# Watertight tethered tracked inspection robot

## Who needs it and why
Our crews inspect culverts, drains and crawl spaces that people can't safely enter. They need a tracked robot that drives in on a cable and sends back live video. We build and repair our own field equipment, so every worn part must be replaceable by our technicians.

## Volume
- 25 robots a year

## Size and mass
- At most 880 mm long, 530 mm wide and 440 mm high, ready to travel, with the tether attached
- At most 32 kg, for a two-person lift

## Driving
- At least 0.5 m/s on the level
- Climbs a 25° slope, and stays there with the power off
- Turns on the spot
- 40 mm of clearance under the body
- Can raise its own front by 150 mm to get on to a ledge

## Seeing
- The camera turns all round, again and again in the same direction, and looks from level to 80° up
- Light on all four sides, for work in full darkness
- The camera is protected if the robot rolls over

## Duty and environment
- Four hours with all lights on, driving a third of the time; there is no generator on site
- Operator up to 100 m away
- Silt, gravel and standing water; IP67
- A stuck robot is dragged out backwards by its tether: 1,000 N
- Tracks are changed on site with hand tools, without opening the sealed body

## Must fit
- Our zoom camera block: body 40 × 44 × 72 mm, lens barrel 39 mm
- Our tether: 7 mm, with an aramid strength member

---

## What the slope, the ledge and the tether ask
I size the drives at the 32 kg limit. On 25° the weight pulls back with 32 × 9.81 × sin 25° = 133 N. At the belt's mid-line, 78.5 mm from the wheel's axis, that is 10.4 N m, or 5.2 N m a track. Raising the front means tipping the robot about its rear wheels. With the centre of mass about 238 mm ahead of them, it takes 32 × 9.81 × 0.238 = 75 N m. The tether's 1,000 N is far above the slope's 133 N, so it gets its own path into the hull.

## Batteries on board, not at the operator's end
The loads add up to 77 W, or 3 A at 25.6 V. Through 100 m of 0.5 mm² cores, out and back, the resistance is 200 × 0.0175 / 0.5 = 7 Ω, which loses 21 V. So the robot carries its batteries, and the tether carries data. A 25.6 V, 9.6 Ah pack holds 246 Wh for 57 W of driving and lights: 4.3 h. A separate 11.1 V, 10 Ah pack runs camera, front light and logic: 111 Wh for 20 W, 5.5 h.

## One dry box, with the motors inside
Motors in the wheels would need fewer shafts, but a drive motor with gearhead, brake and encoder is 185.5 mm long and a track is 70 mm wide. Two in line across the hull don't fit its 241 mm inside either. They lie crosswise, one behind the other, and roller chains reach the front axles.

The hull is 3003 aluminium sheet, 2.66 mm thick and 2.28 mm in its side pods, laser-cut, bent and TIG welded. At 25 a year a casting would need patterns and still be machined. Nose, floor and stern are one strip. Motor brackets, battery strap and tray posts are screwed to two tapped rails welded to the floor, so no screw pierces it. The lid squeezes a 2.4 mm sponge gasket down to 1.6 mm spacers. One metre of water presses the lid on to it with about 9.8 kPa × 0.236 × 0.494 m = 1.1 kN.

Only four shaft ends leave the hull below the lid. Each runs in a turned 6061 carrier with a lip seal outside, two O-rings and grease between them. A lip seal alone would leave one edge between silt and the bearing.

## Tracks that turn easily and still pull in mud
A belt flat on the ground over the full 470 mm between the axles would scrub hard in turns, with the tracks only 364 mm apart. Three rollers hold it about 6 mm lower than the wheels, so on hard ground it rests on 215 mm.

Two rows of polyethylene lugs guide the belt. Driving through them would pry at their 2.2 mm screws. Instead, 128 half-round teeth lie in the channel between the rows and mesh with 44 grooves in the drive rim. At the 20 N m peak the belt pulls 20 / 0.0785 = 255 N, about 13 N on each of some 20 teeth. The belt is natural rubber over a woven ply, and the only piece with its own mould; wheel rims, discs and rollers are machined from HDPE.

The drive motor gives 4.4 N m at 136 rpm. Through 14 and 24 teeth that is 7.5 N m, about 7 after losses, at 79 rpm or 0.65 m/s. The motor's 0.3 N m brake holds 0.3 × 26 × 24 / 14 = 13 N m at each wheel. With both belt strands at peak pull and half the weight, a wheel loads its axle with 2 × 255 + 157 = 667 N. Over 63 mm to the carrier's bearing, that bends the 20 mm stainless axle to 53 MPa. Its keyed 15 mm end in the hub, 22 mm from the load, sees slightly more: 667 N × 22 mm / 259 mm³ = 57 MPa.

## Raising the front
Arms on the front axis would have to share it with the driven track axles, one shaft inside another. I put two flippers on the rear wheels' axis, pointing forward, on one cross shaft that also carries the wheels. They measure 301 mm from the axis to the centre of the tip. Pressed down, they tip the hull up about its rear wheels. Separate motors would let the arms move apart, but battery and drives leave no length for another 63 mm gearhead.

The gearmotor's 48 N m becomes 48 × 16 / 9 = 85 N m through the chain, about 80 after losses. At the estimated 28.4 kg the lift takes 70 N m with the tips sliding, which pulls 70 / 0.0326 = 2.1 kN in the ANSI 40 chain. A blow on an arm could strip the gearhead, so a slip clutch on the cross shaft lets go at 110 N m; the gearhead then sees 110 × 9 / 16 = 62 N m of the 100 it bears. A milled stay between motor bracket and shaft takes the chain's pull and sets its tension.

## A head that can keep turning
A looped cable would limit pan, so a slip ring sits in the hollow pan spindle. The pan motor's 0.3 N m becomes 0.96 through 20 and 64 teeth, about 0.8 after losses. Pan and tilt together weigh about 1.6 kg; with their mass 50 mm off the axis, a 25° slope asks 0.33 N m, plus seal drag.

Tilt uses the same motor, in a sealed pod under the camera. Its pinion walks round a fixed 76-tooth gear and gives about 1 N m. A 0.9 kg head with its mass 50 mm off the axis asks 0.44 N m. With the power off, gear friction must hold 0.44 × 20 / 76 = 0.12 N m at the motor's shaft; its maker has yet to confirm that. The camera tube is square 6061, sealed by a plugged cap at each end.

A steel cage of two laser-cut hoops and a crossbar stands over the head. The head's highest corner sweeps to 378 mm, 21 mm below the hoops' tops but under 6 mm below the crossbar.

## Tether and leads
A woven grip takes the pull to a stainless pin between two lugs, which are welded to stern and flange. At its 10 mm groove, 1,000 N over a 55.5 mm span gives 141 MPa; annealed 303 yields at 190 MPa or more. A slack turn leads on to the sealed plug. The four light bars' leads enter through glands. Motors, sockets, seals, bearings, chains, clutch, lights and electronics modules are bought.

## Building and changing tracks
The hull is welded, leak-tested and painted, then fitted with carriers and shafts, and through the hatch with motors, batteries and tray. The head is built up by itself, then mounted in its yoke on the lid.

A track is finished on the bench with its lugs, both wheels are laid into it, and everything slides on together while the loose lower rollers are pushed up. A jack bolt and lock nut set the tension. All of this is outside the hull, but the flipper and its hub must come off first.

## Check against the brief
**Size:** met, about 790 × 480 × 399 mm with the tether's grip, of 880 × 530 × 440. **Mass:** met; 24.9 kg is specified, while my sum of estimated pieces is 28.4 kg, so the first robot must be weighed. **Speed:** met, 0.65 m/s against 0.5. **Slope:** met on torque, 7 N m against 5.2, and on holding, 13 against 5.2; that leaves (14 − 10.4) / 0.0785 = 46 N to pull the tether, so its drag over 100 m is to be tested, as are grip and drag in silt. **Turning on the spot:** to be tested. **Clearance:** met, 50 mm against 40. **Raising the front by 150 mm:** met in height, 470 × sin 20° = 161 mm, less the 6 mm that the rear wheels sink to the ground, and met on torque at the estimated 28.4 kg, 70 N m against 80; at 32 kg, tip friction uses up nearly all of the margin, which leaves only the drive's 100 N m peak. Getting on to the ledge is to be tested. **Camera:** met, endless pan and −10° to 90° tilt. **Light on four sides:** met, a 9 W bar on each. **Roll-over:** to be tested. **Four hours:** 4.3 h by calculation, on the level with a new battery; with so thin a margin it is to be tested. Once the pack has lost 7% of its capacity it falls short, so a larger one is needed. **100 m link and IP67:** to be tested, the latter by air decay and then under water. **Tether pull:** met at the pin; lugs and welds are to be tested. **Track change on site:** all of it is done from outside, but the rear wheels' bearing sleeves are bonded to the shaft with low-strength compound; freeing them with hand tools is to be tested. **Worn parts:** met, but for freeing those bonded sleeves, which is to be tested; belts, lugs, wheels, rollers, seals and bearings are screwed, pressed or slid into place, the chains have connecting links, and a scratched window is changed with its frame. **Camera block and tether:** both fit, the block in a tube 52 mm wide inside, its barrel in a 40 mm bore, the tether in a grip for 6 to 9 mm.

Some weak spots are still to be mended. The tilt gear runs in the open, with a guard only round its pinion; it needs a full cover. The pan gears' centre distance is set at assembly; the pan plate and its motor need locating seats. The right axle's end screw relies on its key and thread lock not to loosen; it needs a wedge-locking washer. The hull is crowded: the right chain passes the left motor's encoder by only about 3 mm, and needs a guard there.

design.py (build123d, millimetres) builds the pieces and their assembly, and ends with product, the parts list, where each made piece names the folder of its shop programs. Its other words: bodies: what moves as one, the first standing still; joins: how the copies of a body hold; joints: a tree, each at 0 in the pose drawn; couples: gears, screws, belts and cables; rolls: how it runs on the floor; cables: drawn only; order: each copy with the way it comes from, and how far; show: about six seconds of the product at work; along: threaded on before the wire is fixed; yearly: how many are made in a year; spec: the ratings, loads, sizes and flows of such a product; drives: what moves each axis; tools: tool points with their payload. Part 1 of 5:

FILE: design.py
"""Watertight tethered tracked inspection robot. x is its left, y its rear, z up."""

import math
from functools import cache

from build123d import *


SIDES = (1, -1)  # left, right
X, Y, Z = (1, 0, 0), (0, 1, 0), (0, 0, 1)
PITCH = {2.5: 0.45, 3: 0.5, 4: 0.7, 5: 0.8, 6: 1, 8: 1.25}  # ISO coarse threads
CLEAR = {2.5: 2.9, 3: 3.4, 4: 4.5, 5: 5.5, 6: 6.6, 8: 9}
COUNTERSINK = {3: 6.8, 4: 9}  # for ISO 10642 heads
LEAD_IN, SLIDING_FIT = 0.5, 0.02
FORK_PLAY = 0.25  # a side, in welded and folded forks: room for two coats of powder and the pull of the weld

# Stock sheet and plate, and the inside radius of its bends
SHEET, BEND = 2.66, 3
MEDIUM, MEDIUM_BEND = 2.28, 2.5
THIN, THIN_BEND = 1.52, 2
STOUT, STOUT_BEND = 4.76, 6
HEAVY, PLATE = 3.42, 6.35

# Hull
HULL_X = 123
WALL_X = HULL_X - SHEET
NOSE_Y, BROW_Y, STERN_Y = -299, -243, 284
KEEL_Z, HULL_TOP = 50, 202.5
NOSE_TOP, CHIN, HEEL = 147, 24, 18
HULL_LINE = [(BROW_Y, HULL_TOP), (NOSE_Y, NOSE_TOP), (NOSE_Y, KEEL_Z + CHIN), (NOSE_Y + CHIN, KEEL_Z), (STERN_Y - HEEL, KEEL_Z), (STERN_Y, KEEL_Z + HEEL), (STERN_Y, HULL_TOP)]
SLOPE = math.degrees(math.atan2(HULL_TOP - NOSE_TOP, BROW_Y - NOSE_Y))
FLOOR_Z = KEEL_Z + SHEET
LID_X, LID_FRONT, LID_REAR, LID_CORNER_Y = 139, -237, 303, -229
HATCH_X, HATCH_FRONT, HATCH_REAR = 118, -217, 277
LID_GASKET, LID_GAP, LID_SPACER_D = 2.4, 1.6, 8  # closed-cell sponge, squeezed by a third on to its spacers
CLINCH_D = 6.35  # the hole for an M5 clinch nut
FLANGE_TOP = HULL_TOP + SHEET
LID_Z = FLANGE_TOP + LID_GAP
LID_TOP = LID_Z + SHEET
LID_SCREW_X, LID_SCREW_PITCH, LID_SCREW_FRONT, LID_SCREW_REAR = 132, 71, -227, 294
RAIL_X, RAIL_W, RAIL_H, RAIL_FRONT, RAIL_REARS = 66, 12.7, 9.53, -252, {1: 206, -1: 262}
RAIL_TOE = 8  # how far a foot on a rail reaches past its screws
RAIL_TOP = FLOOR_Z + RAIL_H
POD_X, POD_FRONT, POD_REAR, POD_BOTTOM, POD_TOP = 203, -32, 158, 84, 147  # a pod's floor leaves a loose roller room to rise over the lugs
POD_Y, POD_Z = (POD_FRONT + POD_REAR) / 2, (POD_BOTTOM + POD_TOP) / 2
POD_WINDOW = (160, 52)

# Running gear
FRONT_Y, REAR_Y, AXLE_Z = -232, 238, 93
TRACK_X, TRACK_W, BELT, PITCHES = 182, 70, 5, 32
CLEAT_W, CLEAT_H, CLEAT_TAPER, CLEAT_FOOT = 7, 6, 5, 3.5
LUG_GAP, LUG_H, LUG_ROOT, LUG_TIP, LUG_BEVEL = 26, 17, 15, 13, (6, 8)  # the bevel leads a wheel into the channel: width, height
LUG_L, LUG_SCREW_XS, LUG_SCREW_D, LUG_SQUEEZE = (TRACK_W - LUG_GAP) / 2, (6, 14), 2.2, 0.8  # the screws stand so far from the channel, and sink so far into the rubber
LUG_PILOT, BELT_HOLE = (1.7, 10.5), 2.3
TEETH_A_PITCH, TOOTH_R, TOOTH_W = 4, 2.5, 18  # half-round drive teeth on the floor of the channel
RIB_W, RIB_H, RIB_GROOVE = 5, 3, 7  # a rib along the middle of the teeth, on which wheels and rollers run smoothly; the drive rim's groove for it
CORD_W, CORD_T = 64, 0.8  # the ply in the middle of the belt, which runs under both rows of lugs
CORD_PIN_D = 2.5  # pins on the mould's side plates centre the ply, and leave pits in the belt's edges
FIRST_LUG = 4  # along the belt from where it meets the first roller
WHEEL_R, WHEEL_W, LAND_W, RIM_BORE_R = 76, 44.45, 24.5, 46
SHOULDER_R, IDLER_R = 57.5, WHEEL_R - RIB_H  # the lugs pass over the shoulders; the rear wheels run on the rib
HOLLOW_W, HOLLOW_R = 15, 69  # the rear rims are hollowed between their screws
HUB_FLANGE, DRIVE_WAIST_D, IDLER_WAIST_D = 8, 27, 37  # and so are the hubs
GROOVES, GROOVE_D, GROOVE_END = 44, 5.56, TOOTH_W / 2 + 1  # across the drive rim's land, for the belt's teeth
DISC_R, SPOKE_W, RIM_SCREW_R, WHEEL_TURN = 58.5, 22, 52, -15
HUB_MARGIN, WINDOW_FILLET, BOSS_TOP = 2.5, 3.5, 9.53  # the windows keep so far from the hub; the front wheels' bosses fill what lies within them
DRIVE_HUB_D, DRIVE_SCREW_R, IDLER_HUB_D, IDLER_SCREW_R = 42, 16, 52, 21.5
HUB_IN, HUB_OUT = TRACK_X - WHEEL_W / 2, TRACK_X + WHEEL_W / 2
ROLLER_R, ROLLER_W, ROLLER_ROUND, ROLLER_Z, ROLLER_YS = 27, 18, 4, 41, (-105, 3, 110)
BELT_BEND = ROLLER_R + RIB_H
IDLER_AT, PIVOT_AT = (-101, 168), (-52, 124)
FORK_W, FORK_H, FORK_WALL, FORK_CORNER = 25.4, 76.2, 2.4, 4  # bogies and tension arms are cut from 1 x 3 inch tube
BOGIE_TOP, BOGIE_EDGE, BOGIE_RAKE, BOGIE_FLANK, BOGIE_FILLET = 92, 55, 15, 45, 5  # the front edge's and the lobes' angles from upright
LOBE_R = BELT_BEND - LUG_H - 3  # the forks end short of the lugs' tips, so that a whole track slides on over them
SLEEVE_D, SLEEVE_BORE, SLEEVE_L = 10, 6.2, FORK_W - 2 * FORK_WALL - 2 * FORK_PLAY
LUG_FRONT, LUG_FOOT, LUG_WEB_TOP, LUG_EAR_R, LUG_HALF = -65, 79, 112, 7, FORK_W / 2 + FORK_PLAY + SHEET
ARM_RISE, ARM_WEB, ARM_L, ARM_HEEL = 13, 10, 38, 8  # the slope of the tension arm's web; from the pivot, its underside, front and rear
ARM_BACK = (-45, -14, 50)  # centre and radius of the cheeks' round backs
JACK_Y, JACK_L, JACK_SLOT = -78, 45, (24.5, 14)  # the slot's middle and length: the arm swings 13 degrees down and 20 up
JACK_RIM = 3.35  # the lock nut's crown meets the slot's edges so far behind its axis
ROLLER_AXES = [*((y, ROLLER_Z) for y in ROLLER_YS), IDLER_AT]

# Shafts, seals and bearings
SHAFT_D, STUB_D, SPROCKET_D, SHAFT_END_D = 20, 15, 18, 19  # keyways that pass a seal are cut in the thinner lengths
SEAL_CONE, SHAFT_WAY_D = 2, 20.6  # the length of the cone that opens a seal; the carrier's bore beside the O-rings
# Bore, outside, width, inner ring's outside, outer ring's bore. All are stainless, greased for life and sealed on both faces (2RS).
B6804, B6002, B6004, B6800 = (20, 32, 7, 23.8, 28.2), (15, 32, 9, 20.4, 26.5), (20, 42, 12, 27, 35), (10, 19, 5, 12.9, 16.1)
PRESS, SMALL_PRESS = 0.02, 0.01  # what a bearing's seat is under its size, N7; K7 for the 6800
SEAT_D = B6804[1] - PRESS
NOSE_D, RELIEF_D = 23.5, 28.5  # shoulders that touch one ring of a 6804 only
GASKET, GASKET_GAP, GASKET_STOP_D = 1, 0.8, 41
CARRIER_X = HULL_X + GASKET_GAP
CARRIER_D, CARRIER_FLANGE, SPIGOT_D, CARRIER_SCREW_R = 62, 14, 38, 24.5
CARRIER_SEAT, CARRIER_SEAL, CARRIER_L = -1, 19.5, 25
O_RING_ZS, O_RING_GROOVE, O_RING_ROOT_D, GREASE_Z, GREASE_D = (2, 12), 2.65, 23.4, 7.5, 2.5
SEAL_D, SEAL_W = 30, 5
LAND_D, LAND_L = 24, 6  # the sleeve that an idler's lip seal runs on
CARRIER_BEARING_X = CARRIER_X + CARRIER_SEAT - B6804[2]
COLLAR_D, COLLAR_L, COLLAR_SCREW = 32, 10, 5.5
BLOCK_W, BLOCK_R, BLOCK_CHEEK, BLOCK_WEB = 12.7, 24, 5, (30, 36)
BLOCK_FOOT, BLOCK_TOE, BLOCK_SCREW, BLOCK_HOLE, DRIVER_HOLE = 8, 45, 38, 8.5, 7
FORK_R, FORK_NOSE = 8.5, 12  # inside corners of the milled forks; half the height of their webs
SHIM = 0.46  # changed for a thicker or thinner one, to fill the gap between block and rail
BLOCK_SOLE = RAIL_TOP + SHIM
BLOCK_FACE = RAIL_X + BLOCK_W / 2
BLOCK_SPAN = WALL_X - BLOCK_FACE
HUB_RECESS = 7
WHEEL_KEY, SPROCKET_KEY, CROSS_KEY, FLIPPER_KEY, MOTOR_KEY, LIFT_KEY = (5, 25), (6, 14), (6, 45), (6, 25), (4, 20), (5, 28)  # DIN 6885 A: width, length
KEY_DEPTH = {4: 2.5, 5: 3, 6: 3.5}
KEY_TURN, FLIPPER_KEY_TURNS = WHEEL_TURN + 90, (0, 180)  # one flipper may bear the whole robot, so each has two keys

# Motors and chains
ANSI25, ANSI40 = (6.35, 3.3, 2.8, 5.8, 2), (12.7, 7.92, 7.2, 12, 3)  # pitch, roller, tooth's width, plates' height, thickness of inner and outer plate together
MOTOR_TEETH, AXLE_TEETH, LIFT_TEETH, FLIPPER_TEETH = 14, 24, 9, 16
LEFT_LINKS, RIGHT_LINKS, FLIPPER_LINKS = 48, 70, 26
SPROCKET_L, LIFT_SPROCKET_L = 14, LIFT_KEY[1]
MOTOR_HUB_D, AXLE_HUB_D, LIFT_HUB_D, HUB_SCREW = 21, 36, 25, 4
SPROCKET_X = CARRIER_BEARING_X - COLLAR_L - SPROCKET_L
CHAIN_X = SPROCKET_X + SPROCKET_L - ANSI25[2] / 2
MOTOR_X, MOTOR_Z, MOTOR_PILOT, MOTOR_SCREW_R, MOTOR_SHAFT_D, MOTOR_SHAFT_L = 88, 99, 32, 21, 12, 25  # face of a 52 mm planetary gearhead
LIFT_X, LIFT_PILOT, LIFT_SCREW_R, LIFT_SHAFT_D, LIFT_SHAFT_L = 72.5, 40, 26, 15, 45  # face of a 63 mm planetary gearhead, which turns the flippers
MOTOR_KEY_Z, LIFT_KEY_Z = 13.5, 20.7  # from the gearheads' faces
LIFT_SPROCKET_X = LIFT_X + LIFT_KEY_Z - LIFT_SPROCKET_L / 2
BRACKET_SCREWS, BRACKET_EDGE = (-34, 34), 9
LIFT_SCREWS, LIFT_SLOT, LIFT_FOOT = (-44, 40), (42, 7), 52  # the slots' middle and length, to take up the chain
LIFT_WINDOW, LIFT_WEB, LIFT_TOP, LIFT_CHEEK = (-30, 24), 36, 29, (35, 45.5, 20)  # the outer cheek: from and to the gearhead's face, radius
STAY_SPACER = (23, 1.5)  # between the inner rings of the stay's bearing and the carrier's
STAY_X, STAY_T, STAY_R, STAY_NECK = CARRIER_BEARING_X - STAY_SPACER[1], 14, 25, 7
STAY_BEARING_X = STAY_X - B6004[2]
STAY_REACH, STAY_THREAD, STUD_X, STUD_L, STUD_HOLE = 36, 10, STAY_X - STAY_T / 2, 34, (6.1, 12.5)  # the hole guides the stud, and lines the sprockets up
# The slip clutch, from its adjusting nut outward: diameter and length of the nut with its disc springs, the drum, the neck, and the nose beyond the teeth
CLUTCH_NUT, CLUTCH_DRUM, CLUTCH_NECK, CLUTCH_NOSE = (44, 8.6), (58, 24), (46, 4), (26, 6.2)
CLUTCH_L, CLUTCH_JOURNAL = CLUTCH_NUT[1] + CLUTCH_DRUM[1] + CLUTCH_NECK[1] + ANSI40[2] + CLUTCH_NOSE[1], 30
CLUTCH_X = STAY_BEARING_X - CLUTCH_L
CROSS_KEY_X, LIFT_CHAIN_X = CLUTCH_X + CLUTCH_L / 2, STAY_BEARING_X - CLUTCH_NOSE[1] - ANSI40[2] / 2
SENSOR_X, SENSOR_R, SENSOR_EAR, SENSOR_FOOT = 82, 20.5, 26, 16
ROTOR_D, ROTOR_L, ROTOR_SCREW = 28, 18, 4.5

# Flippers
FLIPPER_X, FLIPPER_T, FLIPPER_L, FLIPPER_HUB_R, FLIPPER_TIP_R, FLIPPER_EDGE = 240, 19.05, 301, 37, 25, 4
FLIPPER_HOLES = [(70, 47), (137, 42), (198, 36), (253, 30), (298, 25)]  # from the axis, diameter
FLIPPER_TURN = 176
FLIPPER_SCREW_R, FLIPPER_BOSS_D, FLIPPER_POCKET, FLIPPER_FLANGE_D = 23, 30, 14.5, 60
LOBE_CORE_D, LOBE_W, LOBE_H, LOBE_FILLET, LOBE_PLAY = 32, 12, 10, 4, 0.1  # four lobes on the hub drive the arm
LIMITER, LIMITER_FLANGE = (7, 5), (10, 1)  # a flanged steel sleeve takes each screw's preload: diameter, length
FLIPPER_IN, SHAFT_END = FLIPPER_X - FLIPPER_T, 233
FLIPPER_KEY_X, FLIPPER_FLANGE_X = 219, HUB_OUT + PLATE + 1.2
FLIPPER_RECESS_D, FLIPPER_KEY_HOLE, FLIPPER_COUNTERBORE, LIMITER_HOLE = FLIPPER_BOSS_D + 2 * LOBE_PLAY, 15, 10.5, LIMITER[0] + 0.2

# Roll cage
CAGE_X, CAGE_Y, CAGE_TOP, CAGE_KNEE, CAGE_HALF, CAGE_CROWN, CAGE_STRIP = 116, -67, 399, 282, 156, 38, 24
CAGE_T, CAGE_BOLT_Z, CROSSBAR_D, CROSSBAR_Z = 3.04, 228, 11, 389
CROSSBAR_BORE, CROSSBAR_THREAD = 5, 15  # a drawn tube, tapped M6 at both ends
CAGE_LEG = CAGE_HALF - CAGE_STRIP / 2
FOOT_W, FOOT_SCREW = 36, 11
FOOT_YS = (CAGE_Y - CAGE_LEG, CAGE_Y + CAGE_LEG)

# Light bars
BAR_L, BAR_H, BAR_FACE, BAR_CAP = 160, 25, 14.5, 7
TAB_X = BAR_L / 2 + FORK_PLAY
FRONT_BAR_AT, REAR_BAR_AT, SIDE_BAR_AT = (-302, 194), (264, 246), (176, -103, 252)
END_BAR_TILT, SIDE_BAR_TILT, SIDE_SLOT_LEAN, TAB_R = 12, 38, 20, 15
LIGHT_PIVOT = (126, 223)
LID_GLANDS = [(75, -179), (-75, -179), (-76, 214)]
NOSE_GLAND = (103, 19)  # x, and down the slope from the brow

# Pan and tilt
PAN_Y, TILT_Z = -44, 300
PAN_Z = LID_Z - GASKET_GAP
PAN_BODY_D, PAN_DEPTH, PAN_NOSE, PAN_SEAT, PAN_SCREW_R = 48, 46, 7.5, -5.5, 20
PAN_BOTTOM = PAN_Z - PAN_DEPTH
SPINDLE_HEAD_D, SPINDLE_BORE, SPINDLE_SCREW_R, SPINDLE_TOP = 36, 13, 13.5, 222  # the bore passes the camera cable's plug
BEND_ROOM_D, BEND_ROOM_L, GROMMET_Z = 20.5, 4, 199  # for the cable's bend and its seal
CAMERA_CABLE_D, RING_LEADS_D, RING_ROTOR_D = 4.5, 3.2, 7.9  # twelve cores in a jacket, and bare
HOME_R, HOME_THREAD, HOME_L, HOME_GAP, MAGNET = 27.5, (5, 0.5), 25, 1.5, (4, 2)  # the Hall switch that finds straight ahead, and its magnet
PINION_TEETH, PAN_TEETH, TILT_TEETH, GEAR_W, BACKLASH = 20, 64, 76, 6, 0.12  # module 1
PINION_L, PINION_BORE, SERVO_D, SERVO_L, SERVO_SHAFT, SERVO_SCREW = 11.5, 4 + SLIDING_FIT, 20, 40, 20, 7.5
PAN_MOTOR_X = -(PINION_TEETH + PAN_TEETH) / 2
PAN_GEAR_Z = PAN_BOTTOM - SERVO_SHAFT
RING_POSTS, RING_POST_L, RING_SCREW = [(40, 9), (40, -9)], 20, 10
RING_ARM_Z = PAN_BOTTOM - MEDIUM - RING_POST_L - THIN
YOKE_X, YOKE_T, YOKE_R, YOKE_WAIST, YOKE_FOOT, YOKE_BOSS = 43, 4.76, 42, 32, 42, 4
BASE_Z, BASE_T, BASE_FLOOR, BASE_WELL, BASE_SCREW_Y, BASE_SCREW_Z = 220, 12.7, 6, 34, 30, 228.5
BASE_RECESS_D, SLOT_W, SLOT_DEPTH = SPINDLE_HEAD_D + 0.1, 7, 3
YOKE_WINDOW_D, YOKE_WINDOW_Z, YOKE_POCKET, GEAR_SCREW = 34, -49, 6.5, 21
STOP_ANGLES, STOP_R, STOP_POST_D, STOP_POST_L = (26, 144), 34, 6, 12  # the fingers meet the post 3 degrees past each end of the tilt
TUBE, TUBE_WALL, TUBE_R, TUBE_FRONT, TUBE_REAR, LENS_Z = 60, 4, 7, -64, 61, 5  # from the tilt axis
CAP_W, CAP_H, CAP_T, PLUG_L, CAP_SCREW_Y, CAP_SCREW_Z = 64, 62, 5, 13, 4, 20
CAP_SEAT, CAP_SEAT_R, MOUTH_STEP, MOUTH_L = 54.6, 6.5, 0.7, 6.3  # milled after welding; the wider mouth keeps the O-ring off the screws' holes
CONE = 30  # degrees of the lead-ins in the tube and on the caps
LENS_D, LENS_ROOM_D, LENS_GROOVE_D, LENS_GROOVE_Z = 39, 40, 42.4, 6  # an O-ring in the window's frame steadies the lens barrel
PLUG_PLAY, CAP_CORD, CAP_GLAND, CAP_GROOVE_Z = 0.1, 2, 1.5, 8.5  # the cord is squeezed by a quarter
TILT_POD, TILT_POD_X, TILT_MOTOR_X, TILT_WIRE_X, POD_NOSE_T, POD_RECESS_D = 28, TUBE / 2, 22, -21.5, 4.5, 21.5  # the pod is as long as the tube is wide
TILT_MOTOR_Z = -(PINION_TEETH + TILT_TEETH) / 2
CHEEK_LOBE, CHEEK_TOP, CHEEK_R, CHEEK_SLOT = (-43, 13, 14), (-30, 12, 35), 17, 8  # from the motor's axis: the lobe's centre and radius; the top edge's ends and height
GUARD_R, GUARD_BORE, GUARD_FRONT, GUARD_TOP, GUARD_GAP = 15, 23, -37, 22, 0.5  # the pinion's guard keeps that gap to gear and yoke
GUARD_SCREW, GUARD_EAR, GUARD_SPIGOT, GUARD_PLAY = (-43.5, 10), (3.2, 2.5), (26, 2), 0.1  # the ear's radius and thickness; the spigot's diameter and length
POD_BORE, POD_THREAD, SHAFT_SEAL, SHAFT_HOLE = 20.5, (22, 1.5, 8), (6.5, 1.9), 4.3  # thread: diameter, pitch, depth; O-ring recess: diameter, depth
POD_PILOT, SEALING_HEAD, SEALING_GROOVE, SEALING_HOLE = 12, (5, 2.1), (4.5, 0.6), 2.7  # the motor's seat, its screws' heads and the O-rings' grooves in them
TRUNNION_HOLE, WIRE_HOLE, INLET_THREAD, POD_SEAT = 10, 4.5, (8, 0.5), 0.5  # the pod's milled seat sets the tilt gears' centres
POD_WIRE_HOLE = 5.5  # it clears the grommet in the tube's wall
POD_BACK = LENS_Z - TUBE / 2 + POD_SEAT - TILT_MOTOR_Z  # from the motor's axis to the pod's seat
LAMP_BLOCK, LAMP_FRONT, LAMP_X, LAMP_D, LAMP_SCREWS, LAMP_WIRE_Y = (34, 50, 12.7), -55, 9.5, 9, (-26, -12), -38
LAMP_BORE, LAMP_ROUND, LAMP_SLOT = LAMP_D + 0.1, 5, (7, 8)
HEAD_SOCKET, HEAD_PLUG_TURN, HEAD_PLUG_ELBOW = (-45, 18), 250, (16.5, 15)
ZOOM, ZOOM_FRONT, ZOOM_SCREWS, SLED_SCREW = (40, 72, 44), -46, (-30, 10), (14, -2)
SLED_Y, SLED_Z = TUBE_REAR - PLUG_L, LENS_Z - ZOOM[2] / 2 - SHEET
HEAD_BOARD, HEAD_BOARD_Z, HEAD_BOARD_SCREW = (42, 21, 1.6), 16.5, (16, 5)  # on the rear cap, behind the zoom block
HEAD_PLUGS = {"link": (0, 5), "tilt motor": (-12, -5), "lamps": (0, -5), "zoom": (11.5, -5)}

# Supply, boards and tether
BATTERY, BATTERY_Y, PAD_GAP = (110, 148, 72), 38, 2  # six by eight 18650 cells, upright
GUARD = (30, 40)  # the strap's tabs, which stand between the pack and the motors
TRAY_X, TRAY_FRONT, TRAY_REAR, TRAY_POST_YS, TRAY_POST_L = 100, -7, 224, {1: (-1, 91), -1: (-1, 198)}, 75
TRAY_Z = RAIL_TOP + TRAY_POST_L
TRAY_TOP = TRAY_Z + THIN
UNITS = {  # middle on the tray, and from there to one of two opposite screws
    "Track driver": ((52, 45), (28, 36)), "Flipper driver": ((52, 120), (25, 14)), "Motor relay": ((74, 170), (0, 20)),
    "Fuse block": ((28, 168), (0, 24)), "Terminal strip": ((-5, 211), (32, 0)), "Video encoder": ((-55, 158), (39, 0))}
UNIT_FOOT = 2
BOARD, BOARD_AT, BOARD_SCREW, BOARD_POST = (96, 110, 1.6), (-48, 66), (43, 50), 8
BOARD_Z, BOARD_CORNER, STANDOFF_D = TRAY_Z + BOARD_POST, 3, 4.2  # the shank of an M3 clinch standoff or nut
PLUGS = {  # keyed sockets on the control board
    "front light": (29, -48), "left light": (18, -48), "right light": (7, -48), "pan motor": (-20, -48), "left encoder": (-41, -28), "right encoder": (-41, -11), "slip ring": (-41, 12),
    "angle sensor": (-41, 35), "modem": (-26, 48), "rear light": (-10, 48), "relay": (2, 48), "supply": (24, 47), "track driver": (41, -1), "flipper driver": (41, 12),
    "drive supply": (41, 31), "flipper brake": (41, -15), "left brake": (41, -25), "right brake": (41, -35), "pan home": (-4.5, -48)}
SMALL_BATTERY, SMALL_BATTERY_X = (73, 130, 24), 160.5
PANEL_Z, PANEL = 174, {"Tether socket": (0, 20), "Main switch": (62, 12), "Charge socket": (-50, 16), "Test plug": (-92, 12), "Vent": (98, 12)}  # x, thread
ANCHOR_X, ANCHOR_AT, ANCHOR_R, ANCHOR_D, ANCHOR_GROOVE = 28, (308, 143), 9, 12, (10, 4.15)
TETHER_D, TETHER_COIL_R, GRIP_WIRE, GRIP_EYE, GRIP_MESH, GRIP_END = 7, 26, 3, 15, (9, 90), 467
TETHER_Z, GRIP_EYE_Y = ANCHOR_AT[1] + 5.5, ANCHOR_AT[0] + (GRIP_EYE - ANCHOR_GROOVE[0]) / 2


# ---------------------------------------------------------------- drawing aids

def polar(r, angle):
    return r * math.cos(math.radians(angle)), r * math.sin(math.radians(angle))


def ring_of(r, count, start=0):
    return [polar(r, start + 360 * k / count) for k in range(count)]


def outline(*corners):
    """A polygon; a corner's third number rounds it."""
    with BuildSketch() as sketch:
        Polygon(*(c[:2] for c in corners), align=None)
        for x, y, r in (c for c in corners if len(c) > 2 and c[2]):
            fillet(sketch.vertices().sort_by_distance((x, y, 0))[0], r)
    return sketch.sketch


def folded(line, t, r):
    """The section of a bent sheet of thickness t, lying to the left of the line."""
    points = [Vector(p) for p in line]
    normals = [Vector(Z).cross(b - a).normalized() for a, b in zip(points, points[1:])]
    near, far = [], []
    for p, a, b in zip(points, [normals[0], *normals], [*normals, normals[-1]]):
        turn, q = a.cross(b).Z, p + (a + b) * (t / (1 + a.dot(b)))
        radii = (0, 0) if abs(turn) < 1e-6 else (r + t, r) if turn > 0 else (r, r + t)
        near.append((p.X, p.Y, radii[0]))
        far.append((q.X, q.Y, radii[1]))
    return outline(*near, *far[::-1])


def wrap(circles, grow=0):
    """The edges of a band drawn taut round circles (x, y, r) that are listed anticlockwise."""
    rounds = [(Vector(x, y), r + grow) for x, y, r in circles]
    pairs = list(zip(rounds, rounds[1:] + rounds[:1]))
    ways = [math.degrees(math.atan2((b - a).Y, (b - a).X) - math.acos((ra - rb) / (b - a).length)) for (a, ra), (b, rb) in pairs]
    edges = []
    for ((a, ra), (b, rb)), before, way in zip(pairs, ways[-1:] + ways, ways):
        edges.append(Edge.make_three_point_arc(*(a + Vector(polar(ra, before + (way - before) % 360 * f)) for f in (0, 0.5, 1))))
        edges.append(Edge.make_line(a + Vector(polar(ra, way)), b + Vector(polar(rb, way))))
    return edges


def taut(circles, grow=0):
    return Face(Wire(wrap(circles, grow)))


def stations(edges, count, start=0):
    """Even steps along a band: x runs with it, y points inward."""
    length, places = sum(e.length for e in edges), []
    for k in range(count):
        s = (start + k * length / count) % length
        for edge in edges:
            if s <= edge.length:
                places.append(Plane(edge @ (s / edge.length), edge % (s / edge.length), Z).location)
                break
            s -= edge.length
    return places


def half_section(*corners):
    """Corners (r, z) of a turned piece; a third number chamfers that corner."""
    points = []
    for a, p, b in zip(corners[-1:] + corners, corners, corners[1:] + corners[:1]):
        here = Vector(p[:2])
        points += [here + (Vector(q[:2]) - here).normalized() * p[2] for q in (a, b)] if len(p) > 2 else [here]
    return Plane.XZ * outline(*((p.X, p.Y) for p in points))


def involute(teeth):
    """A spur gear of module 1 and 20 degrees, with a tooth on +x."""
    pitch, pressure = teeth / 2, math.radians(20)
    base, root, tip = pitch * math.cos(pressure), pitch - 1.25, pitch + 1
    roll = lambda r: math.tan(a := math.acos(min(base / r, 1))) - a
    half = lambda r: math.degrees((math.pi / 2 - BACKLASH) / teeth + roll(pitch) - roll(r))
    low, edges = max(base, root), []
    for k in range(teeth):
        at = lambda r, hand, k=k: polar(r, 360 * k / teeth + hand * half(r))
        rise, fall = ([at(r, hand) for r in (low, pitch, tip)] for hand in (-1, 1))
        edges += [Edge.make_three_point_arc(*rise), Edge.make_line(rise[-1], fall[-1]), Edge.make_three_point_arc(*fall[::-1]), Edge.make_line(at(root, 1), at(root, -1, k + 1))]
        if low > root:
            edges += [Edge.make_line(at(root, -1), rise[0]), Edge.make_line(fall[0], at(root, 1))]
    return Face(Wire(edges))


class TappedHole(BasePartObject):
    """A thread at its major diameter, and the tap drill's hole below it."""

    def __init__(self, d, depth, pitch=None):
        pitch = pitch or PITCH[d]
        core, floor = round(d - pitch, 1) / 2, depth + 2 * pitch
        super().__init__(Solid.revolve(half_section((0, 0), (d / 2, 0), (d / 2, -depth), (core, -depth), (core, -floor), (0, -floor)).face(), 360, Axis.Z), mode=Mode.SUBTRACT)


UP, DOWN = (Align.CENTER, Align.CENTER, Align.MIN), (Align.CENTER, Align.CENTER, Align.MAX)


def aim(point, way):
    """A place whose z points that way."""
    return Plane(point, z_dir=way).location


def across(side, x, y=0, z=0, turn=0):
    """A place on a cross axis, x out from the middle, with its z pointing outward."""
    return Plane((side * x, y, z), Y, (side, 0, 0)).location * Rot(Z=side * turn)


def upright(x, y=0, z=0, turn=0):
    """A place for a plate that stands along the robot: its x runs aft, its y up."""
    return across(1, x, y, z, turn)


def pitch_radius(chain, teeth):
    return chain[0] / 2 / math.sin(math.pi / teeth)


def chain_span(chain, links, small, large):
    """How far a motor stands along the hull from its shaft, for a chain of so many links."""
    free = links - (small + large) / 2
    centres = chain[0] / 4 * (free + math.sqrt(free**2 - 8 * ((large - small) / 2 / math.pi) ** 2))
    return round(math.sqrt(centres**2 - (MOTOR_Z - AXLE_Z) ** 2), 1)


def on_slope(x, down):
    """A place on the nose's upper slope, with its z out of the hull."""
    run, rise = polar(down, SLOPE)
    return Location((x, BROW_Y - run, HULL_TOP - rise), (SLOPE, 0, 0))


MOTORS = [(s, FRONT_Y + chain_span(ANSI25, links, MOTOR_TEETH, AXLE_TEETH)) for s, links in zip(SIDES, (LEFT_LINKS, RIGHT_LINKS))]  # side, y
LIFT_Y = REAR_Y - chain_span(ANSI40, FLIPPER_LINKS, LIFT_TEETH, FLIPPER_TEETH)
BRACKET_HOLES = [*((s, y + dy) for s, y in MOTORS for dy in BRACKET_SCREWS), *((1, LIFT_Y + dy) for dy in LIFT_SCREWS)]
TRACK_PATH = [(ROLLER_YS[0], ROLLER_Z, BELT_BEND), (ROLLER_YS[-1], ROLLER_Z, BELT_BEND), (REAR_Y, AXLE_Z, WHEEL_R), (*IDLER_AT, BELT_BEND), (FRONT_Y, AXLE_Z, WHEEL_R)]
CORD_LINE = wrap(TRACK_PATH, BELT / 2)
TRACK_PITCH = sum(e.length for e in CORD_LINE) / PITCHES
BAYS, CLEATS = (stations(CORD_LINE, PITCHES, FIRST_LUG + k * TRACK_PITCH / 2) for k in (0, 1))
FRONT_ARC, FRONT_GROOVE = CORD_LINE[-2], Vector(FRONT_Y, AXLE_Z) - Vector(polar(WHEEL_R + BELT / 2, WHEEL_TURN))
TEETH = stations(CORD_LINE, PITCHES * TEETH_A_PITCH, sum(e.length for e in CORD_LINE[:-2]) + FRONT_ARC.length * FRONT_ARC.param_at_point(FRONT_GROOVE))  # the first lies in that groove
ARM_IDLER = tuple((Vector(IDLER_AT) - Vector(PIVOT_AT)).rotate(Axis.Z, ARM_RISE))[:2]  # the top roller's axis in the tension arm
FRONT_SCREWS = [(k * LID_SCREW_X / 2, LID_SCREW_FRONT) for k in (-1, 0, 1)]
EDGE_SCREWS = [*((s * LID_SCREW_X, LID_SCREW_REAR - k * LID_SCREW_PITCH) for s in SIDES for k in (0, 1, 2, 4, 5, 6)), *((x, LID_SCREW_REAR) for x, _ in FRONT_SCREWS)]
FOOT_SCREWS = [(s * LID_SCREW_X, y + k * FOOT_SCREW) for s in SIDES for y in FOOT_YS for k in (-1, 1)]
CARRIER_SCREWS = ring_of(CARRIER_SCREW_R, 4, 45)
UNIT_SCREWS = [(x + k * dx, y + k * dy) for (x, y), (dx, dy) in UNITS.values() for k in (-1, 1)]
BOARD_SCREWS = [(i * BOARD_SCREW[0], j * BOARD_SCREW[1]) for i in (-1, 1) for j in (-1, 1)]
SHAFT_HALF = [(SHAFT_D / 2, HUB_OUT), (SHAFT_END_D / 2, HUB_OUT + SEAL_CONE), (SHAFT_END_D / 2, SHAFT_END - LEAD_IN), (SHAFT_END_D / 2 - LEAD_IN, SHAFT_END)]
SHAFT_LINE = [*((r, -z) for r, z in SHAFT_HALF[::-1]), *SHAFT_HALF]
HEAD_BOARD_SCREWS = [(k * HEAD_BOARD_SCREW[0], HEAD_BOARD_SCREW[1]) for k in (-1, 1)]
TRAY_POSTS = [(s * RAIL_X, y) for s in SIDES for y in TRAY_POST_YS[s]]


# ---------------------------------------------------------------- welded hull

def make_belly():
    with BuildPart() as belly:
        extrude(Plane.YZ * folded(HULL_LINE, SHEET, BEND), WALL_X, both=True)
        with Locations(on_slope(*NOSE_GLAND)):
            Hole(6.1, 2 * SHEET)
        for x, thread in PANEL.values():
            with Locations(aim((x, STERN_Y, PANEL_Z), Y)):
                Hole(thread / 2 + 0.1, 2 * SHEET)
    return belly.part


def make_side_plate():
    with BuildPart() as plate:
        with BuildSketch():
            add(outline(HULL_LINE[0], *((*p, BEND + SHEET) for p in HULL_LINE[1:-1]), HULL_LINE[-1]))
            with Locations((FRONT_Y, AXLE_Z), (REAR_Y, AXLE_Z)):
                Circle(SPIGOT_D / 2 + 0.15, mode=Mode.SUBTRACT)
                with Locations(*CARRIER_SCREWS):
                    Circle(CLEAR[5] / 2, mode=Mode.SUBTRACT)
            with Locations((POD_Y, POD_Z)):
                RectangleRounded(*POD_WINDOW, 10, mode=Mode.SUBTRACT)
        extrude(amount=SHEET)
    return plate.part


def deck(front, shoulder, hatch, hole, front_hole):
    """The outline that flange, gasket and lid share, with their screw holes."""
    with BuildSketch() as sketch:
        add(outline((-shoulder, front, 3), (shoulder, front, 3), (LID_X, LID_CORNER_Y, 3), (LID_X, LID_REAR, 5), (-LID_X, LID_REAR, 5), (-LID_X, LID_CORNER_Y, 3)))
        with Locations(*EDGE_SCREWS, *FOOT_SCREWS):
            Circle(hole / 2, mode=Mode.SUBTRACT)
        with Locations(*FRONT_SCREWS):
            Circle(front_hole / 2, mode=Mode.SUBTRACT)
        if hatch:
            with Locations((0, (HATCH_FRONT + HATCH_REAR) / 2)):
                RectangleRounded(2 * HATCH_X, HATCH_REAR - HATCH_FRONT, 6, mode=Mode.SUBTRACT)
    return sketch.sketch


def make_hull_flange():
    with BuildPart() as flange:
        extrude(deck(BROW_Y, HULL_X, True, CLEAR[5], CLINCH_D), SHEET)
    return flange.part


def make_lid_gasket():
    with BuildPart() as gasket:
        extrude(deck(LID_FRONT, HULL_X + 6, True, LID_SPACER_D, LID_SPACER_D), LID_GASKET)
    return gasket.part


def make_lid():
    with BuildPart() as lid:
        with BuildSketch():
            add(deck(LID_FRONT, HULL_X + 6, False, CLEAR[5], CLEAR[5]))
            with Locations(*LID_GLANDS):
                Circle(6.1, mode=Mode.SUBTRACT)
            with Locations((0, PAN_Y)):
                Circle(SPIGOT_D / 2 + 0.15, mode=Mode.SUBTRACT)
                with Locations(*CARRIER_SCREWS):
                    Circle(CLEAR[5] / 2, mode=Mode.SUBTRACT)
        extrude(amount=SHEET)
    return lid.part


def floor_rail(side):
    """A flat bar on the floor, tapped for all that stands in the hull"""
    with BuildPart() as rail:
        with Locations((0, (RAIL_FRONT + RAIL_REARS[side]) / 2)):
            Box(RAIL_W, RAIL_REARS[side] - RAIL_FRONT, RAIL_H, align=UP)
        with Locations(*((0, y) for y in [*TRAY_POST_YS[side], BATTERY_Y] + [REAR_Y - SENSOR_FOOT, REAR_Y + SENSOR_FOOT] * (side < 0))):
            Hole(5 / 2)
        with Locations((0, FRONT_Y + BLOCK_SCREW), *((0, y) for s, y in BRACKET_HOLES if s == side)):
            Hole(6 / 2)
    return rail.part


def make_left_rail():
    return floor_rail(1)


def make_right_rail():
    return floor_rail(-1)


def make_pod_shell():
    """Top and outer face. Its lower corners follow the floor's bends."""
    depth, half, corner = POD_X - HULL_X, (POD_REAR - POD_FRONT) / 2, MEDIUM_BEND + MEDIUM
    with BuildPart() as shell:
        extrude(Plane.XZ * folded([(depth, POD_BOTTOM), (depth, POD_TOP), (0, POD_TOP)], MEDIUM, MEDIUM_BEND), half, both=True)
        extrude(Plane.YZ * outline((-half, POD_BOTTOM, corner), (half, POD_BOTTOM, corner), (half, POD_TOP), (-half, POD_TOP)), depth, both=True, mode=Mode.INTERSECT)
    return shell.part


def make_pod_floor():
    """Floor and both ends, which stand inside the shell."""
    depth, half, high = POD_X - HULL_X - MEDIUM, (POD_REAR - POD_FRONT) / 2, POD_TOP - MEDIUM
    with BuildPart() as floor:
        extrude(Plane.YZ * folded([(-half, high), (-half, POD_BOTTOM), (half, POD_BOTTOM), (half, high)], MEDIUM, MEDIUM_BEND), depth, both=True)
        extrude(Plane.XZ * outline((0, POD_BOTTOM), (depth, POD_BOTTOM), (depth, high, MEDIUM_BEND), (0, high)), half, both=True, mode=Mode.INTERSECT)
    return floor.part


def fork_tube():
    """The section of the tube that bogies and tension arms are cut from, about its middle."""
    with BuildSketch() as section:
        RectangleRounded(FORK_W, FORK_H, FORK_CORNER)
        RectangleRounded(FORK_W - 2 * FORK_WALL, FORK_H - 2 * FORK_WALL, FORK_CORNER - FORK_WALL, mode=Mode.SUBTRACT)
    return section.sketch


def bogie_side():
    """A raked front leg and three lobes. The outline closes above the tube's top."""
    first, middle, last = ROLLER_YS
    lean, over, notch = math.radians(BOGIE_FLANK), BOGIE_TOP + 1, POD_FRONT - BOGIE_FILLET
    point = ROLLER_Z - LOBE_R / math.sin(lean)  # where the flanks of a lobe would meet
    flank = (BOGIE_EDGE - point) * math.tan(lean)
    toe = Vector(first, ROLLER_Z) - Vector(polar(LOBE_R / math.sin(math.radians(BOGIE_FLANK - BOGIE_RAKE) / 2), 90 - (BOGIE_FLANK + BOGIE_RAKE) / 2))
    lobes = [corner for y in (middle, last) for corner in ((y - flank, BOGIE_EDGE, BOGIE_FILLET), (y, point, LOBE_R), (y + flank, BOGIE_EDGE, BOGIE_FILLET))]
    return outline((toe.X + (over - toe.Y) * math.tan(math.radians(BOGIE_RAKE)), over), (toe.X, toe.Y, LOBE_R), (first + flank, BOGIE_EDGE, BOGIE_FILLET), *lobes,
                   (last + flank, POD_BOTTOM), (notch, POD_BOTTOM, BOGIE_FILLET), (notch, over))


def make_bogie():
    """One fork for three rollers. Its top carries the jack; behind that it is cut away, and the cheeks are welded under the pod."""
    with BuildPart() as bogie:
        extrude(Plane.XZ * Pos(0, BOGIE_TOP - FORK_H / 2) * fork_tube(), POD_REAR, both=True)
        extrude(Plane.YZ * bogie_side(), FORK_W, both=True, mode=Mode.INTERSECT)
        with Locations(*(upright(0, *at) for at in ROLLER_AXES[:3]), (0, JACK_Y, BOGIE_TOP)):
            Hole(CLEAR[6] / 2)
    return bogie.part


def make_pivot_lug():
    half, tangent, web_top, high = LUG_HALF, LUG_FRONT + SHEET + BEND, LUG_WEB_TOP, PIVOT_AT[1] + LUG_EAR_R
    with BuildPart() as lug:
        extrude(folded([(-half, POD_FRONT), (-half, LUG_FRONT), (half, LUG_FRONT), (half, POD_FRONT)], SHEET, BEND), high, dir=Z)
        side = outline((LUG_FRONT, BOGIE_TOP), (tangent + 2, BOGIE_TOP), (tangent + 2, LUG_FOOT, 4), (POD_FRONT, LUG_FOOT, 4), (POD_FRONT, high),
                       (tangent, high, LUG_EAR_R), (tangent, web_top + 6), (tangent + 3, web_top + 3), (tangent + 3, web_top), (LUG_FRONT, web_top))
        extrude(Plane.YZ * side, half, both=True, mode=Mode.INTERSECT)
        with Locations(upright(0, *PIVOT_AT)):
            Hole(CLEAR[6] / 2)
    return lug.part


def bar_slot(at, lean):
    """A light bar drops into its tabs with its screws in place."""
    with BuildSketch() as slot:
        with Locations(Location((*at, 0), (0, 0, 90 + lean))):
            with Locations((TAB_R, 0)):
                SlotCenterToCenter(2 * TAB_R, CLEAR[6])
    return slot.sketch


def make_nose_tab():
    upper, lower = on_slope(0, 17).position, on_slope(0, 68).position
    with BuildPart() as tab:
        with BuildSketch():
            add(taut([(*FRONT_BAR_AT, TAB_R), (lower.Y, lower.Z, 1), (upper.Y, upper.Z, 1)]))
            add(outline(*HULL_LINE[:2], (BROW_Y, NOSE_TOP)), mode=Mode.SUBTRACT)
            add(bar_slot(FRONT_BAR_AT, END_BAR_TILT), mode=Mode.SUBTRACT)
        extrude(amount=SHEET)
    return tab.part


def make_stern_tab():
    y, z = REAR_BAR_AT
    with BuildPart() as tab:
        with BuildSketch():
            add(outline((y - 14, LID_TOP), (y + 28, LID_TOP), (y + 9, z + 14, 12), (y - 14, z + 14, 12)))
            with Locations(REAR_BAR_AT):
                Circle(CLEAR[6] / 2, mode=Mode.SUBTRACT)
        extrude(amount=SHEET)
    return tab.part


def make_light_lug():
    foot = LID_TOP - LIGHT_PIVOT[1]
    with BuildPart() as lug:
        with BuildSketch():
            add(outline((-13, foot), (13, foot), (13, 12, 10), (-13, 12, 10)))
            Circle(CLEAR[6] / 2, mode=Mode.SUBTRACT)
        extrude(amount=SHEET / 2, both=True)
    return lug.part


def make_light_arm():
    reach, rise = SIDE_BAR_AT[0] - LIGHT_PIVOT[0], SIDE_BAR_AT[2] - LIGHT_PIVOT[1]
    with BuildPart() as arm:
        with BuildSketch():
            add(outline((-17, -12, 11), (13, -12, 11), (13, rise - TAB_R, 3), (reach, rise - TAB_R), (reach, rise + TAB_R), (-17, rise + TAB_R, 20)))
            with Locations((reach, rise)):
                Circle(TAB_R)
            Circle(CLEAR[6] / 2, mode=Mode.SUBTRACT)
            add(bar_slot((reach, rise), -SIDE_SLOT_LEAN), mode=Mode.SUBTRACT)
        extrude(amount=SHEET / 2, both=True)
    return arm.part


def make_tether_lug():
    end, heel, low, high = ANCHOR_AT[0] + ANCHOR_R, KEEL_Z + HEEL + 4, ANCHOR_AT[1] - ANCHOR_R, ANCHOR_AT[1] + ANCHOR_R
    with BuildPart() as lug:
        with BuildSketch():  # a rib from heel to flange, so that the stern plate isn't bent
            add(outline((STERN_Y, heel), (STERN_Y + 8, heel, 3), (end, low, 6), (end, high, 6), (LID_REAR, high, 1), (LID_REAR, HULL_TOP), (STERN_Y, HULL_TOP)))
            with Locations(ANCHOR_AT):
                Circle(CLEAR[6] / 2, mode=Mode.SUBTRACT)
        extrude(amount=SHEET)
    return lug.part


def make_tether_pin():
    """The eye of the tether's grip lies in its groove"""
    r, half, root, flank = ANCHOR_D / 2, ANCHOR_X - FORK_PLAY, ANCHOR_GROOVE[0] / 2, ANCHOR_GROOVE[1] / 2
    with BuildPart() as pin:
        revolve(half_section((0, -half), (r, -half, LEAD_IN), (r, -flank), (root, -flank), (root, flank), (r, flank), (r, half, LEAD_IN), (0, half)))
        with Locations(aim((0, 0, half), Z), aim((0, 0, -half), (0, 0, -1))):
            TappedHole(6, 15)
    return pin.part


# ---------------------------------------------------------------- roll cage

def make_cage_hoop():
    foot, inside = LID_TOP + 4, CAGE_HALF - CAGE_STRIP
    lean = math.atan2(CAGE_TOP - CAGE_KNEE, CAGE_HALF - CAGE_CROWN)
    half = [(CAGE_CROWN - CAGE_STRIP * math.tan(lean / 2), CAGE_TOP - CAGE_STRIP, 2), (inside, CAGE_KNEE - CAGE_STRIP * math.tan(math.pi / 4 - lean / 2), 2),
            (inside, foot, 8), (CAGE_HALF, foot, 8), (CAGE_HALF, CAGE_KNEE, 2), (CAGE_CROWN, CAGE_TOP, 2)]
    with BuildPart() as hoop:
        with BuildSketch():
            add(outline(*half, *((-x, z, r) for x, z, r in half[::-1])))
            with Locations((-CAGE_LEG, CAGE_BOLT_Z), (CAGE_LEG, CAGE_BOLT_Z), (0, CROSSBAR_Z)):
                Circle(CLEAR[6] / 2, mode=Mode.SUBTRACT)
        extrude(amount=CAGE_T)
    return hoop.part


def make_cage_foot():
    back, bolt, half = CAGE_X + CAGE_T, CAGE_BOLT_Z - LID_TOP, FOOT_W / 2
    with BuildPart() as foot:
        extrude(Plane.XZ * folded([(back, bolt + 10), (back, 0), (LID_X, 0)], SHEET, BEND), half, both=True)
        extrude(Plane.YZ * outline((-half, 0), (half, 0), (half, bolt + 10, 10), (-half, bolt + 10, 10)), LID_X, dir=X, mode=Mode.INTERSECT)
        with Locations(upright(back, 0, bolt)):
            Hole(CLEAR[6] / 2)
        with Locations((LID_SCREW_X, FOOT_SCREW), (LID_SCREW_X, -FOOT_SCREW)):
            Hole(CLEAR[5] / 2)
    return foot.part

def make_crossbar():
    r, bore = CROSSBAR_D / 2, CROSSBAR_BORE / 2
    with BuildPart() as bar:
        revolve(half_section((bore, -CAGE_X), (r, -CAGE_X, LEAD_IN), (r, CAGE_X, LEAD_IN), (bore, CAGE_X)))
        with Locations(aim((0, 0, CAGE_X), Z), aim((0, 0, -CAGE_X), (0, 0, -1))):
            Hole(6 / 2, CROSSBAR_THREAD)
    return bar.part


# ---------------------------------------------------------------- tracks and wheels

def cleat():
    half, top = TRACK_W / 2, -BELT / 2 - CLEAT_H
    flank = [(CLEAT_W / 2, top, 3), (CLEAT_W / 2, -CLEAT_FOOT, 2.5), (CLEAT_W / 2 + CLEAT_FOOT, 0, 0)]
    with BuildPart() as bar:
        extrude(outline(*((-x, y, r) for x, y, r in flank[::-1]), *flank), half, both=True)
        ends = outline((0, -half + 0.5), (-BELT / 2, -half + 0.5), (top, -half + CLEAT_TAPER), (top, half - CLEAT_TAPER), (-BELT / 2, half - 0.5), (0, half - 0.5))
        extrude(Plane.YZ * ends, 2 * CLEAT_W, both=True, mode=Mode.INTERSECT)
    return bar.part


def tooth():
    """Its root lies in the belt, short of the ply."""
    with BuildPart() as rib:
        extrude(outline((-TOOTH_R, -1), (TOOTH_R, -1), (TOOTH_R, 0), (-TOOTH_R, 0)), TOOTH_W / 2, both=True)
        Cylinder(TOOTH_R, TOOTH_W, 180, align=(Align.CENTER, Align.MIN, Align.CENTER))
    return rib.part


def loop_of(thickness, width):
    """A band along the middle of the belt."""
    with BuildPart() as band:
        with BuildSketch():
            add(taut(TRACK_PATH, (BELT + thickness) / 2))
            add(taut(TRACK_PATH, (BELT - thickness) / 2), mode=Mode.SUBTRACT)
        extrude(amount=width / 2, both=True)
    return band.part


def pierced(band):
    """With the holes for the lugs' screws, which are drilled after curing."""
    with BuildPart() as drilled:
        add(band)
        with Locations(*(bay * aim((0, 0, s * (LUG_GAP / 2 + x)), Y) for bay in BAYS for s in SIDES for x in LUG_SCREW_XS)):
            Cylinder(BELT_HOLE / 2, 2 * BELT, mode=Mode.SUBTRACT)
    return drilled.part


def make_track_cord():
    return pierced(loop_of(CORD_T, CORD_W))


def cord_pins(side):
    with BuildPart() as pin:
        Cylinder(CORD_PIN_D / 2, (TRACK_W - CORD_W) / 2, align=UP)
    return [place * aim((0, 0, side * CORD_W / 2), (0, 0, side)) * pin.part for place in CLEATS[::4]]


def cured_belt():
    with BuildPart() as belt:
        add(loop_of(BELT, TRACK_W))
        with BuildSketch():
            add(taut(TRACK_PATH, 1))
            add(taut(TRACK_PATH, -RIB_H), mode=Mode.SUBTRACT)
        extrude(amount=RIB_W / 2, both=True)
        with Locations(*CLEATS):
            add(cleat())
        with Locations(*(place * Pos(0, BELT / 2) for place in TEETH)):
            add(tooth())
        add(loop_of(CORD_T, CORD_W), mode=Mode.SUBTRACT)
        add(cord_pins(1) + cord_pins(-1), mode=Mode.SUBTRACT)
    return belt.part


def make_track():
    """One loop with no splice, cleated outside and toothed inside. Two rows of lugs are screwed to it, and guide it on the wheels and rollers.

    It is a round ring until it is fitted; here it is drawn and moulded as it runs"""
    return pierced(cured_belt())


LUG_SECTION = [(0, 0), (LUG_H - LUG_BEVEL[1], 0), (LUG_H, LUG_BEVEL[0]), (LUG_H, LUG_L), (0, LUG_L)]


def make_track_lug():
    """x runs with the belt, y away from it, and z away from the channel."""
    with BuildPart() as lug:
        extrude(outline((-LUG_ROOT / 2, 0), (LUG_ROOT / 2, 0), (LUG_TIP / 2, LUG_H), (-LUG_TIP / 2, LUG_H)), LUG_L, dir=Z)
        extrude(Plane.YZ * outline(*LUG_SECTION), LUG_ROOT, both=True, mode=Mode.INTERSECT)
        with Locations(*(aim((0, 0, x), (0, -1, 0)) for x in LUG_SCREW_XS)):
            Hole(LUG_PILOT[0] / 2, LUG_PILOT[1])
    return lug.part


def rim(land_r):
    """The land runs between the rows of lugs, which pass over its smooth shoulders."""
    with BuildPart() as ring:
        Cylinder(SHOULDER_R, WHEEL_W)
        Cylinder(land_r, LAND_W)
        Hole(RIM_BORE_R)
        for face in (Plane.XY, Plane.XY.rotated((180, 0, 0))):
            with Locations(face.offset(WHEEL_W / 2)):
                with PolarLocations(RIM_SCREW_R, 6):
                    TappedHole(4, 12)
    return ring.part


def make_drive_rim():
    """Half of its grooves drive the belt's teeth at a time. They are open toward the hull, where mud leaves them"""
    with BuildPart() as ring:
        add(rim(WHEEL_R))
        with BuildSketch():
            Circle(WHEEL_R + 1)
            Circle(IDLER_R, mode=Mode.SUBTRACT)
        extrude(amount=RIB_GROOVE / 2, both=True, mode=Mode.SUBTRACT)
        with BuildSketch(Plane.XY.offset(GROOVE_END)):
            with PolarLocations(WHEEL_R, GROOVES):
                Circle(GROOVE_D / 2)
        extrude(amount=-WHEEL_W, mode=Mode.SUBTRACT)
    return ring.part


def make_idler_rim():
    with BuildPart() as ring:
        add(rim(IDLER_R))
        Cylinder(HOLLOW_R, HOLLOW_W, mode=Mode.SUBTRACT)
    return ring.part


def spoked_disc(bore, hub_d, screw_r, top=PLATE):
    """Its middle stands as high as `top`."""
    with BuildPart() as disc:
        with BuildSketch(mode=Mode.PRIVATE) as windows:
            Circle(RIM_BORE_R)
            Circle(hub_d / 2 + HUB_MARGIN, mode=Mode.SUBTRACT)
            with PolarLocations(RIM_BORE_R / 2, 3):
                Rectangle(RIM_BORE_R + 1, SPOKE_W, mode=Mode.SUBTRACT)
            fillet(windows.vertices(), WINDOW_FILLET)
        Cylinder(DISC_R, PLATE, align=UP)
        extrude(windows.sketch, PLATE, both=True, mode=Mode.SUBTRACT)
        Cylinder(hub_d / 2 + HUB_MARGIN, top, align=UP)
        Hole(bore / 2)
        with Locations(*((x, y, PLATE) for x, y in ring_of(RIM_SCREW_R, 6)), *((x, y, top) for x, y in ring_of(screw_r, 4, 45))):
            CounterSinkHole(CLEAR[4] / 2, COUNTERSINK[4] / 2, counter_sink_angle=90)
    return disc.part


def make_outer_disc():
    return spoked_disc(13, DRIVE_HUB_D, DRIVE_SCREW_R, BOSS_TOP)


def make_inner_disc():
    return spoked_disc(SHAFT_D + 1, DRIVE_HUB_D, DRIVE_SCREW_R)


def make_idler_disc():
    return spoked_disc(COLLAR_D + 1, IDLER_HUB_D, IDLER_SCREW_R)


def hub_keyway(bore, key):
    """The keyway of a hub, toward +x."""
    with BuildSketch() as slot:
        Rectangle(bore / 2 + key - KEY_DEPTH[key] + 0.3, key, align=(Align.MIN, Align.CENTER))
    return slot.sketch


def shaft_keyway(d, key, length, z):
    """The floor of a keyway on a shaft along z, toward +x."""
    with BuildSketch(Plane((d / 2 - KEY_DEPTH[key], 0, z), Z, X)) as slot:
        SlotOverall(length, key)
    return slot.sketch


def waist(hub_d, d):
    half = WHEEL_W / 2 - HUB_FLANGE
    return [(hub_d / 2, -half), (d / 2, -half), (d / 2, half), (hub_d / 2, half)]


def make_drive_hub():
    r, half, bore = DRIVE_HUB_D / 2, WHEEL_W / 2, (STUB_D + SLIDING_FIT) / 2
    with BuildPart() as hub:
        revolve(half_section((bore, -half, LEAD_IN), (r, -half, LEAD_IN), *waist(DRIVE_HUB_D, DRIVE_WAIST_D), (r, half, LEAD_IN),
                             (10.5, half), (10.5, half - HUB_RECESS), (bore, half - HUB_RECESS)))
        extrude(hub_keyway(STUB_D, WHEEL_KEY[0]), half, both=True, mode=Mode.SUBTRACT)
        with PolarLocations(DRIVE_SCREW_R, 4, 45):
            Hole(4 / 2)
    return hub.part


def make_idler_hub():
    """Each seat takes a bearing and, outside it, a lip seal"""
    r, half, seat, floor = IDLER_HUB_D / 2, WHEEL_W / 2, SEAT_D / 2, WHEEL_W / 2 - LAND_L - B6804[2]
    with BuildPart() as hub:
        revolve(half_section((seat, -half, LEAD_IN), (r, -half, LEAD_IN), *waist(IDLER_HUB_D, IDLER_WAIST_D), (r, half, LEAD_IN),
                             (seat, half, LEAD_IN), (seat, floor), (RELIEF_D / 2, floor), (RELIEF_D / 2, -floor), (seat, -floor)))
        with PolarLocations(IDLER_SCREW_R, 4, 45):
            Hole(4 / 2)
    return hub.part


def make_bearing_sleeve():
    bore, r = SHAFT_D / 2 + SLIDING_FIT, LAND_D / 2
    with BuildPart() as land:
        revolve(half_section((bore, 0, 0.3), (r, 0, LEAD_IN), (r, LAND_L, LEAD_IN), (bore, LAND_L, 0.3)))
    return land.part


def make_roller():
    bore, boss, half = SLEEVE_D / 2 + 0.1, SLEEVE_L / 2 - 0.25, ROLLER_W / 2
    with BuildPart() as roller:
        revolve(Plane.XZ * outline((bore, -boss), (9, -boss), (9, -half), (ROLLER_R, -half, ROLLER_ROUND), (ROLLER_R, half, ROLLER_ROUND), (9, half), (9, boss), (bore, boss)))
    return roller.part


def make_roller_sleeve():
    r, half = SLEEVE_D / 2, SLEEVE_L / 2
    with BuildPart() as sleeve:
        revolve(half_section((SLEEVE_BORE / 2, -half), (r, -half, 0.3), (r, half, 0.3), (SLEEVE_BORE / 2, half)))
    return sleeve.part


def arm_side():
    """About the pivot, with x aft along the web. The outline closes below the tube."""
    under = -ARM_WEB - 1
    return taut([(*ARM_IDLER, LOBE_R), (1 - ARM_L, under, 1), (ARM_HEEL - 1, under, 1), (0, 0, ARM_HEEL), ARM_BACK])


def make_tension_arm():
    """One fork with round cheeks. The jack's bolt passes through its web, which rests on the jack's lock nut."""
    with BuildPart() as arm:
        extrude(Plane((0, FORK_H / 2 - ARM_WEB, 0), Z, X) * fork_tube(), 2 * ARM_L, both=True)
        extrude(arm_side(), FORK_W, both=True, mode=Mode.INTERSECT)
        with Locations((0, 0), ARM_IDLER):
            Hole(CLEAR[6] / 2)
        with BuildSketch(Plane((-JACK_SLOT[0], -ARM_WEB, 0), X, Y)):
            SlotOverall(JACK_SLOT[1], CLEAR[6])
        extrude(amount=FORK_WALL, mode=Mode.SUBTRACT)
    return arm.part


# ---------------------------------------------------------------- shafts and their seals

def make_seal_carrier():
    r, spigot, seat, bore, mouth = CARRIER_D / 2, SPIGOT_D / 2, SEAT_D / 2, SHAFT_WAY_D / 2, CARRIER_SEAT - B6804[2] - LEAD_IN
    with BuildPart() as carrier:
        revolve(half_section((seat, mouth, LEAD_IN), (spigot, mouth, LEAD_IN), (spigot, -GASKET_GAP), (GASKET_STOP_D / 2, -GASKET_GAP), (GASKET_STOP_D / 2, 0),
                             (r, 0), (r, CARRIER_FLANGE, 1), (spigot, CARRIER_FLANGE), (spigot, CARRIER_L, LEAD_IN),
                             (SEAL_D / 2, CARRIER_L, LEAD_IN), (SEAL_D / 2, CARRIER_SEAL), (bore, CARRIER_SEAL), (bore, 0), (RELIEF_D / 2, 0), (RELIEF_D / 2, CARRIER_SEAT), (seat, CARRIER_SEAT)))
        with Locations(*((0, 0, z) for z in O_RING_ZS)):
            Cylinder(O_RING_ROOT_D / 2, O_RING_GROOVE, align=UP, mode=Mode.SUBTRACT)
        with Locations(*(aim((x, y, 0), (0, 0, -1)) for x, y in CARRIER_SCREWS)):
            TappedHole(5, 10)
        with Locations(*(aim((0, k * r, GREASE_Z), (0, k, 0)) for k in (1, -1))):
            TappedHole(6, 9)
            Hole(GREASE_D / 2, r)
    return carrier.part


def make_carrier_gasket():
    with BuildPart() as gasket:
        with BuildSketch():
            Circle(CARRIER_D / 2)
            Circle(GASKET_STOP_D / 2 + 0.1, mode=Mode.SUBTRACT)
            with Locations(*CARRIER_SCREWS):
                Circle(2.6, mode=Mode.SUBTRACT)
        extrude(amount=GASKET)
    return gasket.part


def make_stub_axle():
    r, stub, start, end = SHAFT_D / 2, STUB_D / 2, BLOCK_FACE - B6002[2] - 1, HUB_OUT - HUB_RECESS - 0.5
    seat, cone = SPROCKET_D / 2, SPROCKET_X + SPROCKET_L
    with BuildPart() as axle:
        revolve(half_section((0, start), (stub, start, LEAD_IN), (stub, BLOCK_FACE), (seat, BLOCK_FACE, LEAD_IN), (seat, cone), (r, cone + SEAL_CONE),
                             (r, HUB_IN, LEAD_IN), (stub, HUB_IN), (stub, end, LEAD_IN), (0, end)))
        extrude(shaft_keyway(SPROCKET_D, *SPROCKET_KEY, SPROCKET_X + SPROCKET_L / 2), r, mode=Mode.SUBTRACT)
        extrude(shaft_keyway(STUB_D, *WHEEL_KEY, TRACK_X - HUB_RECESS / 2), r, mode=Mode.SUBTRACT)
        with Locations((0, 0, end)):
            TappedHole(6, 13)
    return axle.part
